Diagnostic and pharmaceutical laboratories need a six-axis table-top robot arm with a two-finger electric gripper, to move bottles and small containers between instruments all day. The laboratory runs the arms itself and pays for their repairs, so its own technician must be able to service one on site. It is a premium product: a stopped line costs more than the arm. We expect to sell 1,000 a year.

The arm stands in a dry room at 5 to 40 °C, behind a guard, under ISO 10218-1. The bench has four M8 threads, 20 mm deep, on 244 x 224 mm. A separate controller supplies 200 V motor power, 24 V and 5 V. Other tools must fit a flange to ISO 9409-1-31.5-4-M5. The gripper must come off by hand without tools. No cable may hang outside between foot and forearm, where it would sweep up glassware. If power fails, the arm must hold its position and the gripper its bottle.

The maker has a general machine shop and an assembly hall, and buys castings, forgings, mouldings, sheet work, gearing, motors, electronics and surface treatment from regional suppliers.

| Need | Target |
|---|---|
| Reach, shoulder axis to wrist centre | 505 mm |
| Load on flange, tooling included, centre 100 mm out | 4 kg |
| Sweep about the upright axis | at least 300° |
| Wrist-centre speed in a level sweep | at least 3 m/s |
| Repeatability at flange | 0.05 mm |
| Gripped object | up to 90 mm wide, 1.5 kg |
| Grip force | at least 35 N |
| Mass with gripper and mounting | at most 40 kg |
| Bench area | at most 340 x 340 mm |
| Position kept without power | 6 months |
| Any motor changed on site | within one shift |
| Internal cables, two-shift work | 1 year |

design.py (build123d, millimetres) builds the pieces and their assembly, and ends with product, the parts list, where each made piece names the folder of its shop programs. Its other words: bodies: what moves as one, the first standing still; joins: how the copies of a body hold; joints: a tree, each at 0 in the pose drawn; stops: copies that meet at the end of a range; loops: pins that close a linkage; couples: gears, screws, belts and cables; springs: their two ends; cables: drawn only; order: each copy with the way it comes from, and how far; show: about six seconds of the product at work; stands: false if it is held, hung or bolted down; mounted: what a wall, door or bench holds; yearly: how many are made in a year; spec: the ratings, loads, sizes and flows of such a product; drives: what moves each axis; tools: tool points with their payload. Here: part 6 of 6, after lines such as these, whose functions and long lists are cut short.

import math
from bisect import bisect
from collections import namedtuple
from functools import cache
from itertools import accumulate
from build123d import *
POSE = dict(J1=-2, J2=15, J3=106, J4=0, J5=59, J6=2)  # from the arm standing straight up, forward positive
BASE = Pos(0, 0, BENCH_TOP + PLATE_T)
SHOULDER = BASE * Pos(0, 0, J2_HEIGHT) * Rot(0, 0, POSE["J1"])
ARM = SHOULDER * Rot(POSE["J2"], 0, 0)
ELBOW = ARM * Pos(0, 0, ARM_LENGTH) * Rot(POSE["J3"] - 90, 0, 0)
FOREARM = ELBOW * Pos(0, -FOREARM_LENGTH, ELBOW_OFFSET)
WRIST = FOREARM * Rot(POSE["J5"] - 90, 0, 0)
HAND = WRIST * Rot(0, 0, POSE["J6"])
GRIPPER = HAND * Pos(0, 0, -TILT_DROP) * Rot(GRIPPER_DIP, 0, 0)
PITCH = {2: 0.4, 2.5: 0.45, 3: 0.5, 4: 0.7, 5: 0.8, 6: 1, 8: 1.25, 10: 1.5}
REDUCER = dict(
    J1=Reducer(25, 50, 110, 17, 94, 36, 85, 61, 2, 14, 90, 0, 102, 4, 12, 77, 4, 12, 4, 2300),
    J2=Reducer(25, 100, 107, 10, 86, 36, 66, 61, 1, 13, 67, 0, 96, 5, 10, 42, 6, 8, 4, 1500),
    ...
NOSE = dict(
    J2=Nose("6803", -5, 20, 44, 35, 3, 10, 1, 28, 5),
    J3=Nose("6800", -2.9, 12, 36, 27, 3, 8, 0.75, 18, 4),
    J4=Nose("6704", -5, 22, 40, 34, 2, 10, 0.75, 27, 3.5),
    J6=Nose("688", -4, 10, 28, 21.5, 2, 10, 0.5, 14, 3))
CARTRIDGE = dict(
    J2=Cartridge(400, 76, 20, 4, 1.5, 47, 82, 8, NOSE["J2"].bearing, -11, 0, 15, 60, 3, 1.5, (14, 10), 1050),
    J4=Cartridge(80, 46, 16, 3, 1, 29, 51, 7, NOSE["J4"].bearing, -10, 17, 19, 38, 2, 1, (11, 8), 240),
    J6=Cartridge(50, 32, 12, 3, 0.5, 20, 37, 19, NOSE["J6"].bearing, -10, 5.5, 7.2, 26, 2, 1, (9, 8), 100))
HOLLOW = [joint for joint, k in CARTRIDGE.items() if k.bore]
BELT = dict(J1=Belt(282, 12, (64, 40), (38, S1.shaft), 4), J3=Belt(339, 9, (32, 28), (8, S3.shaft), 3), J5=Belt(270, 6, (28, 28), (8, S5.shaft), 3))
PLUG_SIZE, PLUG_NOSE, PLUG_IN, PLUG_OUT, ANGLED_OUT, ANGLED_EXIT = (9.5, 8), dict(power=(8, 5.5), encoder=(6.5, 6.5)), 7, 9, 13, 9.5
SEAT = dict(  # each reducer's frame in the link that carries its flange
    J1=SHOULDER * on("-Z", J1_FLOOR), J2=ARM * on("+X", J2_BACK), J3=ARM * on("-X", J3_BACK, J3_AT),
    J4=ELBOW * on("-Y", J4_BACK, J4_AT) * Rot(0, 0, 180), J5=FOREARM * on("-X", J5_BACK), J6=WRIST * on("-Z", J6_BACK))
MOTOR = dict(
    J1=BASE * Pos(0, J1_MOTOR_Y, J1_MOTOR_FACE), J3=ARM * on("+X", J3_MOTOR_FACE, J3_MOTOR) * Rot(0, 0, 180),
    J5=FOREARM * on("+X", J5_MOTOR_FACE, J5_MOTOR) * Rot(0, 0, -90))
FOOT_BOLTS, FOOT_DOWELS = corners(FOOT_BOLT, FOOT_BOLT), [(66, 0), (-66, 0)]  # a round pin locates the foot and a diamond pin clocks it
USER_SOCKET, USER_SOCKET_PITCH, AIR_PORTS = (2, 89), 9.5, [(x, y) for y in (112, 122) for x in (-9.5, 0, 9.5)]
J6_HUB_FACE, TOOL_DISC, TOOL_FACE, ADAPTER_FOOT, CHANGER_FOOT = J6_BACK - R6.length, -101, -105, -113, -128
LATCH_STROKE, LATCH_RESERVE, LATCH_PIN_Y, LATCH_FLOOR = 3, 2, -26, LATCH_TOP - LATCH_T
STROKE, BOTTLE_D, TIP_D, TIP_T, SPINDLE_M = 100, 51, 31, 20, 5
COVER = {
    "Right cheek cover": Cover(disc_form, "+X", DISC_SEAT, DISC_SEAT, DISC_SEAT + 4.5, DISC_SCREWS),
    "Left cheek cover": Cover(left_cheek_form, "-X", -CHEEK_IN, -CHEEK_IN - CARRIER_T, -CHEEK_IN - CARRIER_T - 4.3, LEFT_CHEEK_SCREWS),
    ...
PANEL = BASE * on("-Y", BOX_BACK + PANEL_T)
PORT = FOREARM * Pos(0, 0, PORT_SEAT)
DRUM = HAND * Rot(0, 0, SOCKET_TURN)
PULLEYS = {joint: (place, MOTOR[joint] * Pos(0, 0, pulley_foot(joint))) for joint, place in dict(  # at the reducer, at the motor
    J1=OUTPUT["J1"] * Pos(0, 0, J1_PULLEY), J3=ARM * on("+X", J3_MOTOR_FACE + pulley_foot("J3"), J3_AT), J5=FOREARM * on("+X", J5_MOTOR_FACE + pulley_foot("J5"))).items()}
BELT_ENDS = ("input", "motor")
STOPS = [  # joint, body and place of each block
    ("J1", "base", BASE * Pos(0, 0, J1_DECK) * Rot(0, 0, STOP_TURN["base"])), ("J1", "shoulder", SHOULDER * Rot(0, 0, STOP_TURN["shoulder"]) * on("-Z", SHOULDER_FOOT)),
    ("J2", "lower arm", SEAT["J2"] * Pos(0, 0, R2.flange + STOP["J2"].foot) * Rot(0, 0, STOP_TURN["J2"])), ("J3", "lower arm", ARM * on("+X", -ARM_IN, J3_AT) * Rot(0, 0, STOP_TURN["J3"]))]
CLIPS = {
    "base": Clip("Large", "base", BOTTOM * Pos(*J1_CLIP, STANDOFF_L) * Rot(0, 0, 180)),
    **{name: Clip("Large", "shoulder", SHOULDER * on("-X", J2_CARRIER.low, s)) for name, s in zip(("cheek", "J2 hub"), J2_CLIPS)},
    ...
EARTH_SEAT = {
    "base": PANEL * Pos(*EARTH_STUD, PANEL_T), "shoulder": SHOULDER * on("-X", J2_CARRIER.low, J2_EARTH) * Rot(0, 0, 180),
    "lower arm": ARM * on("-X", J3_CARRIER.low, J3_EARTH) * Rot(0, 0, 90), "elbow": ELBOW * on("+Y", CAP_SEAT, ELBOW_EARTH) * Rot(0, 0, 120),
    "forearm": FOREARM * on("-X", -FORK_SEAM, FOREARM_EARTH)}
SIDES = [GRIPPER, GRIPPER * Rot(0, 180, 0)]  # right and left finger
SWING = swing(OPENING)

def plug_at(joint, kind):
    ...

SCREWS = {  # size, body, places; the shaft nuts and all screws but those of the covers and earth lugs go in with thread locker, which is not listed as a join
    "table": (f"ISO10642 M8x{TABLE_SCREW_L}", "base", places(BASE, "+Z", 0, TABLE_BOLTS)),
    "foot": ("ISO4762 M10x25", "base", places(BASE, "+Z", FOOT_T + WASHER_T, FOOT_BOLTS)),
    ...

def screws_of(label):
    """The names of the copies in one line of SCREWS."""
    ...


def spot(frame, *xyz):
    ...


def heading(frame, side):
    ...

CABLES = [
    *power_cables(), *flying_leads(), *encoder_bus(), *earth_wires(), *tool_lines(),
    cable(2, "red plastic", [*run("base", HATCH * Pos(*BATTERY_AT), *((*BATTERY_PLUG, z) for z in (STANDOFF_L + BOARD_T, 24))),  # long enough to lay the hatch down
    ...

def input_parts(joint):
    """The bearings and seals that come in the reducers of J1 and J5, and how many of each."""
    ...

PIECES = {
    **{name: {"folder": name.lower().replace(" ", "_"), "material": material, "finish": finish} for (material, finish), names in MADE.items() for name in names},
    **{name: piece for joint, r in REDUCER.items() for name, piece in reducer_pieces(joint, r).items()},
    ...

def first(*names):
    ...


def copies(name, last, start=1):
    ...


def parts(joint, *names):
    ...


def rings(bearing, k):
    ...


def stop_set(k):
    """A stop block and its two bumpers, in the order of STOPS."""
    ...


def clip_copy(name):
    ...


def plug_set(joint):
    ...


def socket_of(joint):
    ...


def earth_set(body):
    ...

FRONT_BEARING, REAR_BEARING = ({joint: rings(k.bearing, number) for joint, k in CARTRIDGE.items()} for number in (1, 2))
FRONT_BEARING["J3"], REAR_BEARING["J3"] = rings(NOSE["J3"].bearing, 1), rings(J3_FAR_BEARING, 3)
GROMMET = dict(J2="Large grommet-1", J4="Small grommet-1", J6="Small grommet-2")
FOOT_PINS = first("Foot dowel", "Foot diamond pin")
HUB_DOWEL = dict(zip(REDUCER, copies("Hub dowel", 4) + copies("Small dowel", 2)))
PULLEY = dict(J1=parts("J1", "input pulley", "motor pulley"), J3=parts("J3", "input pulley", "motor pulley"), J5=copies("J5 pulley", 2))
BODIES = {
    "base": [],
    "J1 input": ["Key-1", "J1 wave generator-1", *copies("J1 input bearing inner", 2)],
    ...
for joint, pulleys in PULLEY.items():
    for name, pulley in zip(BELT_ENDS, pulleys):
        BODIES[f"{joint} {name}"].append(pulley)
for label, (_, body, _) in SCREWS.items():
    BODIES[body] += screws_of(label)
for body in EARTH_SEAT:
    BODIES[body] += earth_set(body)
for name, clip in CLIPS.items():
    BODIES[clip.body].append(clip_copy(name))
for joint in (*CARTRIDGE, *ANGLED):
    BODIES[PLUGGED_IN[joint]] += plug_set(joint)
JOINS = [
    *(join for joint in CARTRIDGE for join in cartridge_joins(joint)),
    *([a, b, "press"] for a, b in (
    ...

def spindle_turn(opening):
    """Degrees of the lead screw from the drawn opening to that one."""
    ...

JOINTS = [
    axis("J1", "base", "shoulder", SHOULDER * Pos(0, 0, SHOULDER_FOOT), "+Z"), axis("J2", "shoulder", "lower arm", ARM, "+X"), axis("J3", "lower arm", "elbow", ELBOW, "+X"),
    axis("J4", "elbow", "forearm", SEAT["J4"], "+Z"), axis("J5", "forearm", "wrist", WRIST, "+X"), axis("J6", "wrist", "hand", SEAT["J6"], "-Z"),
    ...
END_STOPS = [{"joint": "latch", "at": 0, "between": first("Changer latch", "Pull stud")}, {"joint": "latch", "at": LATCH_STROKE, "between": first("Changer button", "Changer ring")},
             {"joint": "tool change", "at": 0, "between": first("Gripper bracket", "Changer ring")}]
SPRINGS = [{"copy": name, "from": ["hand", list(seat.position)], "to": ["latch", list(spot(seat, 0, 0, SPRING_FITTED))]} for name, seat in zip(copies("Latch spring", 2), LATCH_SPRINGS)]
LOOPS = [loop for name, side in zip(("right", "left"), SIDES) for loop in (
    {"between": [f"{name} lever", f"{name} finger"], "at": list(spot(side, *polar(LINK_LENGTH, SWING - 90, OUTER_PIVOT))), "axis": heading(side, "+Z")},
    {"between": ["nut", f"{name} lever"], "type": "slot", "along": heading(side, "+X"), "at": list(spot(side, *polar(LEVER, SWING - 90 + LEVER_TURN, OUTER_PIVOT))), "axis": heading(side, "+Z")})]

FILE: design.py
COUPLES = [
    *({"follows": f"{joint} {'motor' if joint in CARTRIDGE else 'input'}", "drive": joint, "ratio": r.ratio if joint == "J2" else -r.ratio,
       "between": parts(joint, "wave generator", "flexspline"), "unit": True} for joint, r in REDUCER.items()),
    *({"follows": f"{joint} motor", "drive": f"{joint} input", "between": PULLEY[joint][::-1], "belt": f"{joint} belt-1"} for joint in BELT),
    {"follows": "nut", "drive": "grip", "ratio": -PITCH[SPINDLE_M] / 360, "between": first("Gripper nut", "Gripper spindle")}]
RATINGS = dict(J1=(51, 127, 425), J2=(87, 204, 340), J3=(32, 57, 386), J4=(14, 29, 425), J5=(11, 33, 327), J6=(3.7, 12, 680))  # N m rated and peak, degrees a second


# ---------------------------------------------------------------- order of assembly
def put(what, frame=None, side="+Z", travel=40):
    names = [name if name[0] == "@" or name.rpartition("-")[2].isdigit() else f"{name}-1" for name in ([what] if isinstance(what, str) else what)]
    return {"put": names, **({"from": heading(frame, side), "travel": travel} if frame else {})}


def drive_in(label, share=slice(None)):
    size, _, spots = SCREWS[label]
    return put(screws_of(label)[share], spots[share][0], travel=int(size.split("x")[1]) + 5)


def group(name, steps, frame, side, travel):
    return [{"group": name, "steps": steps}, put(f"@{name}", frame, side, travel)]


def close(name, frame):
    return [put(name, frame, COVER[name].side, 50), drive_in(name)]


def fit_earth(body):
    return [*(put(name, EARTH_SEAT[body]) for name in earth_set(body)), drive_in(f"{body} earth")]


def fit_clip(name):
    return [put(clip_copy(name), CLIPS[name].place), drive_in(f"{name} clip")]


def plug_in(joint):
    return [put(plug, plug_at(joint, kind), travel=PLUG_IN + 1) for plug, kind in zip(plug_set(joint), PLUG_NOSE)]


def fit_socket(joint):
    """It is plugged in the hand, then screwed down."""
    return [*group(f"{joint} connection", [put(socket_of(joint)), *plug_in(joint)], SCREWS[f"{joint} socket"][2][0], "+Z", 30), drive_in(f"{joint} socket")]


def by_path(names, frame, *moves):
    return {"put": names, "path": [[round(c, 4) for c in spot(frame, *move) - frame.position] for move in moves]}


def reducer(joint):
    """As it comes from its maker: an open one has its wave generator packed beside it."""
    return [*parts(joint, "circular spline", "flexspline", *["wave generator"] * (joint not in NOSE)), *(c for part, count in input_parts(joint).items() for c in copies(part, count))]


def fit_stop(k):
    (block, *bumpers), place = stop_set(k), STOPS[k][2]
    steps = [put(block), *(put(bumper, place, side, 10) for bumper, side in zip(bumpers, ("+Y", "-Y"))), *([put("Stop dowel", place, "-Z")] if "J2" in block else [])]
    return group(f"stop block {k + 1}", steps, place, "+Z", 40)


def servo(joint):
    return parts(joint, "stator", "rotor", "brake", "encoder")


def fit_pulley(joint, end):
    place = PULLEYS[joint][end]
    return [*([put(f"Key-{end + 1}", place, "+Y", 10)] if joint == "J1" else []), put(PULLEY[joint][end], place, travel=20), drive_in(f"{joint} {BELT_ENDS[end]} pulley")]


def fit_motor(joint, plate, side, travel):
    motor = [put(servo(joint)), put(plate, MOTOR[joint]), drive_in(f"{joint} motor"), *fit_pulley(joint, 1)]
    # The belt is endless: it is looped over the rims while the motor is still loose and tilted
    return [*group(f"{joint} motor unit", motor, MOTOR[joint], side, travel), {"put": [f"{joint} belt-1"], "in_place": "wound"}, drive_in(f"{joint} plate")]


def fit_cam(joint):
    """In plain view, before the reducer is lowered over it."""
    nut = group(f"{joint} sealed nut", [put(f"{joint} shaft nut"), put(f"{joint} inner seal", SEAT[joint])], SEAT[joint], "+Z", 20) if joint in HOLLOW else [put(f"{joint} shaft nut", SEAT[joint])]
    return [put(f"{joint} spacer sleeve", SEAT[joint]), put(f"{joint} wave generator", SEAT[joint]), *nut]


def fit_cartridge(joint):
    frame = SEAT[joint]
    housing, stator, shaft, rotor, cap = parts(joint, "motor housing", "stator", "rotor shaft", "rotor", "end cap")
    steps = [put(housing), put(stator, frame, "-Z", 50), put(FRONT_BEARING[joint], frame),
             *group(f"{joint} front end", [put(f"{joint} bearing retainer"), put(f"{joint} seal", frame)], frame, "+Z", 30), drive_in(f"{joint} retainer"),
             # A tube through the seal backs the inner ring as the shaft goes in; a spanner on the square holds the shaft against the nut.
             *group(f"{joint} rotor unit", [put(shaft), put(rotor, frame, "-Z", 60), put(REAR_BEARING[joint], frame, "-Z")], frame, "-Z", 80),
             *group(f"{joint} rear end", [put(cap), put(f"{joint} wave spring", frame), put(GROMMET[joint], frame)], frame, "-Z", 40),
             drive_in(f"{joint} cap", slice(1)), drive_in(f"{joint} cap", slice(1, 2)), *fit_cam(joint),
             put(parts(joint, "brake", "brake disc"), frame, "-Z"), put(parts(joint, "encoder", "encoder disc"), frame, "-Z"), put(f"{joint} lead block", frame, "-Z"),
             drive_in(f"{joint} brake"), drive_in(f"{joint} encoder disc"), *group(f"{joint} gear unit", gear_unit(joint), frame, "+Z", 40), drive_in(f"{joint} bench")]
    if joint in HOLLOW:
        rear, front = copies(f"{joint} tube bush", 2)
        steps += [*group(f"{joint} cable way", [put(f"{joint} cable tube"), put(front, frame)], frame, "+Z", 90), put(rear, frame, "-Z")]
    return [*group(f"{joint} cartridge", steps, frame, "+Z", 100), drive_in(f"{joint} flange")]


def gear_unit(joint):
    return [put(reducer(joint)), put(HUB_DOWEL[joint], SEAT[joint]), put(f"{joint} O-ring", SEAT[joint], "-Z")]


def fit_finger(k, name):
    side, link = SIDES[k - 1], SIDES[k - 1] * Rot(0, 0, SWING - 90)
    steps = [put(f"Finger-{k}"), put(f"Lever link-{k}", link, "-X"), put(f"Lever pin-{k}", side), put(f"Inner link-{k}", link, "-Y"), put(f"Finger pin-{k}", side),
             put([f"Fingertip {part}-{k}" for part in ("sensor", "lamp", "lens")], side, "-Y"), drive_in(f"{name} sensor"), put(f"Finger pad-{k}", side, "-X")]
    return group(f"{name} finger unit", steps, GRIPPER, "+Z", 40)


TURRET = [put("Shoulder"), put("J1 sleeve", SEAT["J1"]), *fit_stop(1), drive_in("shoulder stop"),
          *group("J1 gear unit", [*gear_unit("J1"), *fit_pulley("J1", 0)], SEAT["J1"], "+Z", 90), drive_in("J1 flange")]
BOTTOM_UNIT = [put("Bottom plate"), put("Standoff-5", BASE, "-Z"), *fit_clip("base")]
PANEL_UNIT = [put("Connector panel"), put("Main socket", PANEL, "-Z"), drive_in("main socket"), put("Signal socket", PANEL, "-Z"), drive_in("signal socket"),
              put("Air inlet", PANEL, "-Z"), put("Inlet nut", PANEL), *fit_earth("base")]
HATCH_UNIT = [put("Battery hatch"), put(copies("Standoff", 4), PANEL, "-Z"), put("Battery board", PANEL), drive_in("battery board")]
PEDESTAL = [put("Base"), *fit_stop(0), drive_in("base stop"), *group("turret", TURRET, BASE, "+Z", 70), drive_in("J1 hub"),
            put(copies("Motor post", 4), BASE, "-Z", 170), *fit_motor("J1", "J1 motor plate", "-Z", 170), *group("bottom unit", BOTTOM_UNIT, BASE, "-Z", 40), drive_in("bottom plate")]
LOWER_ARM_UNIT = [  # a tube through the still empty barrel backs the bearing's inner ring while the carrier is pressed in
    put("Lower arm"), put(rings(6808, 1), ARM, "-X"), put("J2 carrier", ARM, "-X"), *fit_cartridge("J2"), *fit_stop(2), drive_in("J2 stop")]
PORTS = [  # the valves are plumbed and wired outside, and go in through the left window
    put("Port plate", PORT), drive_in("port plate"), by_path(["Valve terminal-1", *copies("Solenoid valve", 2)], PORT, (0, 0, -4), (0, -8, 0), (0, 0, -10), (-70, 0, 0)), drive_in("valves"),
    put(copies("Air port plug", len(AIR_PORTS)), PORT), put("User socket", PORT), drive_in("user socket"), put("Socket cap", PORT)]
HARNESS = [
    *(step for name in ("cheek", "J2 hub", "J2 lead", "arm", "J6 lead") for step in fit_clip(name)), put("Cable grip", WRIST, "-X"),
    put("Harness post", ELBOW, "-X", 80), by_path([clip_copy("elbow")], ELBOW, (-1, 0, 0), (0, 0, 13), (16, 0, 0), (0, 75, 0)), drive_in("elbow clip"),
    *group("forearm clip unit", [put("Clip bracket"), *fit_clip("forearm")], FOREARM, "-X", 30), drive_in("clip bracket"),
    *(step for joint in CARTRIDGE for step in fit_socket(joint)), by_path(plug_set("J3"), ARM, (0, 0, -PLUG_IN - 1), (-30, 0, 0)), *plug_in("J5"),
    *(step for body in list(EARTH_SEAT)[1:] for step in fit_earth(body))]
CHANGER_UNIT = [put("Changer ring"), put(["Clocking pin", "Diamond pin"], HAND, "-Z"), drive_in("clocking pin"),
                put(copies("Latch spring", 2), HAND, "-Y"), put("Changer button", HAND, "-Y"), put("Changer latch", HAND), put("Latch pin", HAND)]
GRIPPER_UNIT = [  # the sensor leads drop into open notches, and every lead is plugged before the board is laid on the frame
    put("Gripper frame"), put("Status lamp", GRIPPER, "+X"), put(["Gripper motor", "Gripper spindle", *copies("Thrust bearing", 2)], GRIPPER), drive_in("gripper motor"), put("Gripper nut", GRIPPER, "-Y"),
    *group("pinned shell", [put("Lower shell"), put(copies("Pivot pin", 4), GRIPPER), put(["Gripper socket", "Service socket"], GRIPPER, "+X")], GRIPPER, "-Z", 40), drive_in("lower shell"),
    *fit_finger(1, "right"), *fit_finger(2, "left"), put(copies("Board washer", 2), GRIPPER), put("Gripper board", GRIPPER), drive_in("gripper board"),
    *group("padded shell", [put("Upper shell"), put("Thermal pad", GRIPPER, "-Z")], GRIPPER, "+Z", 40), drive_in("shells"),
    *group("bracket", [put("Gripper bracket"), put(copies("Pin bush", 2), HAND), put("Pull stud", HAND), drive_in("pull stud")], HAND, "+Z", 40),
    *(drive_in(label) for label in SCREWS if " tilt " in label), *(put(cover, side, "+X") for cover, side in zip(copies("Ear cover", 2), SIDES))]
ORDER = [  # the harness comes with its contacts crimped; it is threaded link by link before its clips are tightened, and they then click into their housings; the threading has no step here
    put("Mounting plate"), drive_in("table"), put(FOOT_PINS, BASE), *group("pedestal", PEDESTAL, BASE, "+Z", 30),
    *({"put": [name], "path": [[0, 0, 30], [math.copysign(40, x), 0, 0]]} for names in (copies("Foot washer", 4), screws_of("foot")) for name, (x, _) in zip(names, FOOT_BOLTS)),
    put(copies("Carrier dowel", 2), ARM, "-X"), *group("lower arm unit", LOWER_ARM_UNIT, ARM, "-X", 150), drive_in("J2 hub"), drive_in("J2 carrier"),
    put(FRONT_BEARING["J3"], ARM, "-X"), put("J3 bearing retainer", ARM, "-X"), drive_in("J3 retainer"), put("J3 input shaft", ARM, "+X", 50), *fit_cam("J3"), put(REAR_BEARING["J3"], ARM, "-X"),
    *group("J3 gear unit", gear_unit("J3"), ARM, "-X", 40), drive_in("J3 flange"), put("J3 seal", ARM, "+X"), put("J3 wave spring", ARM, "-X"),
    *group("elbow unit", [put("Elbow"), *fit_cartridge("J4")], ARM, "-X", 60), drive_in("J3 hub"), put(rings(6808, 2), ARM, "-X"), put(copies("Carrier dowel", 4, 3), ARM, "-X"),
    *group("J3 carrier unit", [put("J3 carrier"), *fit_stop(3), drive_in("J3 stop")], ARM, "-X", 40), drive_in("J3 carrier"),
    *fit_pulley("J3", 0), *fit_motor("J3", "Belt motor plate-1", "+Z", 110),
    put("Forearm", FOREARM, "-Y"), drive_in("J4 hub"), put("Fork plug", FOREARM, "-Y", 120), *PORTS,
    *group("pinned wrist", [put("Wrist"), put(HUB_DOWEL["J5"], WRIST, "+X")], FOREARM, "-Y", 110), put(reducer("J5"), FOREARM, "+X"), drive_in("J5 flange"), drive_in("J5 hub"),
    *group("wrist hub unit", [put("Wrist hub"), put(rings(6808, 3), FOREARM, "+X")], FOREARM, "-X", 40), drive_in("wrist hub"), put("J5 stop dowel", FOREARM, "-X"),
    *fit_pulley("J5", 0), *fit_motor("J5", "Belt motor plate-2", "+Z", 110),
    *fit_cartridge("J6"), *group("drum", [put("Flange drum"), put("Small dowel-3", HAND, "-Z")], HAND, "-Z", 40), drive_in("J6 hub"),
    put("Flange socket", DRUM, "-Y"), drive_in("flange socket"), drive_in("drum"), put("Tool flange", HAND, "-Z"), drive_in("tool flange"), drive_in("wrist"),
    *HARNESS,
    put("Panel gasket", PANEL, "-Z"), *group("panel unit", PANEL_UNIT, PANEL, "-Z", 50), drive_in("panel"), *group("hatch unit", HATCH_UNIT, PANEL, "-Z", 50), drive_in("hatch"),
    *close("Right cheek cover", SHOULDER), *close("Left cheek cover", SHOULDER), *close("Right arm cover", ARM), *close("Left arm cover", ARM),
    *close("Elbow cap", ELBOW), put("Lifting eye", ELBOW, "+Z", 30), drive_in("lifting eye"), *close("Right forearm cover", FOREARM), *close("Left forearm cover", FOREARM),
    *group("adapter", [put("Tool adapter"), put("Tool dowel", HAND)], HAND, "-Z", 30), drive_in("adapter"), *group("changer", CHANGER_UNIT, HAND, "-Z", 30), drive_in("changer"),
    {"group": "gripper", "steps": GRIPPER_UNIT},  # the cone of its stud pushes the latch aside
    {**put("@gripper", HAND, "-Z", 30), "aside": {name: [LATCH_STROKE * c for c in heading(HAND, "+Y")] for name in BODIES["latch"]}},
    put("Angled plug", DRUM, "-Y"), put("Green plug", GRIPPER, "+X"),
    *group("dropper bottle", [put("Bottle"), put(["Bottle cap", "Dropper bulb"], BASE)], BASE, "+Z", 80)]


def pose(seconds, **angles):
    return {"move": {joint: angle - POSE[joint] for joint, angle in angles.items()}, "seconds": seconds}


product = {
    "name": "Six-axis table-top robot arm with two-finger gripper",
    "yearly": 1000,
    "pieces": PIECES, "bodies": BODIES, "joins": JOINS, "joints": JOINTS, "stops": END_STOPS, "springs": SPRINGS, "loops": LOOPS, "couples": COUPLES,
    "drives": [*({"joint": joint, "by": parts(joint, "stator", "rotor"), "rated": rated, "peak": peak, "speed": speed, "brake": True} for joint, (rated, peak, speed) in RATINGS.items()),
               {"joint": "grip", "by": first("Gripper motor", "Gripper spindle"), "rated": 0.3, "peak": 0.45, "speed": 5400}],  # 40 N and 60 N at the pads on thin work; the screw locks itself
    "tools": [{"on": "Tool flange-1", "at": list(spot(HAND, 0, 0, TOOL_FACE)), "payload_kg": 4}],
    # The controller stands in its own cabinet, fuses every rail and feeds it through the main socket, or the tool rail through the signal socket.
    #   Motor rail: six PWM drives, 200 V. Brake rail: 24 V, 0.3 A a brake, from the controller's brake outputs.
    #   An orange cable takes three phases, earth and the brake pair, all insulated for 600 V, to each motor's own power plug:
    #   J1 and J2 8.5 A peak on 0.5 mm2, J3 4 A on 0.34 mm2, J4 2.5 A, J5 and J6 1.8 A on 0.25 mm2.
    #   J2, J4 and J6 have flying leads from there to a potted block, whence three phase leads go on to the stator and two brown ones to the brake.
    #   Encoder rail: 5 V, 0.6 A, dead while the controller is off. A green screened bus of three pairs runs up the arm, with a spur to each encoder: that rail, RS-485 and the backup line.
    #   Backup line: 4.2 V, 45 uA an encoder, to the encoders' battery inputs alone; the red lead from the battery board joins the bus in J1's plug.
    #   The main socket uses 31 of its 37 pins: 18 phases, 7 for the brakes, 5 for the bus, and earth.
    #   Stator and brake leads and earth wires are single cores; the other cables are fine-stranded cores that lie loose in a greased sleeve and are drawn as one line
    #   The violet cable takes the 19 pins of the signal socket to the forearm, where its cores go on as three grey cables:
    #   5 to the four valve coils (24 V, 15 mA each, from the controller's hand outputs), 10 to the user socket, and 4 to the flange socket.
    #   Tool rail: 24 V, 2 A, with serial data, on those 4; the black lead takes it on to the gripper board,
    #   which drives the gripper motor (1.7 A in its windings, limited to 2.5 A) and the lamp, and reads each fingertip on a bus of its own.
    #   Earth: green-yellow wires from the main socket to a screw of its own on the connector panel, and on to one in every link up to the forearm; J6's lead earths the wrist.
    #   Air, 0.1 to 0.39 MPa: from the inlet to the valve terminal, whose six ports (two for each valve, one unswitched and the exhaust) are plugged, as this gripper needs no air;
    #   The stop button and door switch are wired to the controller in two channels; either cuts the motor and brake rails, and the brakes close.
    "cables": CABLES,
    "order": ORDER,
    "show": [pose(1.2, J1=45, J2=5, J3=85, J5=90, J6=-20), pose(0.9, J4=50, J5=60, J6=60), pose(0.9, J4=0, J5=90, J6=0),
             pose(1.4, J1=-40, J2=55, J3=97, J5=28), {"move": {"grip": spindle_turn(STROKE)}, "seconds": 0.6}, {"move": {"grip": 0}, "seconds": 0.6}, pose(1.3, **POSE)],
    "spec": {"grams": 35300,
             "mates": [["Tool flange-1", "PCD 31.5"]], "loads": [{"on": "Tool flange-1", "newtons": 40}]},
    "stands": False, "mounted": ["Mounting plate-1", *screws_of("table")]}
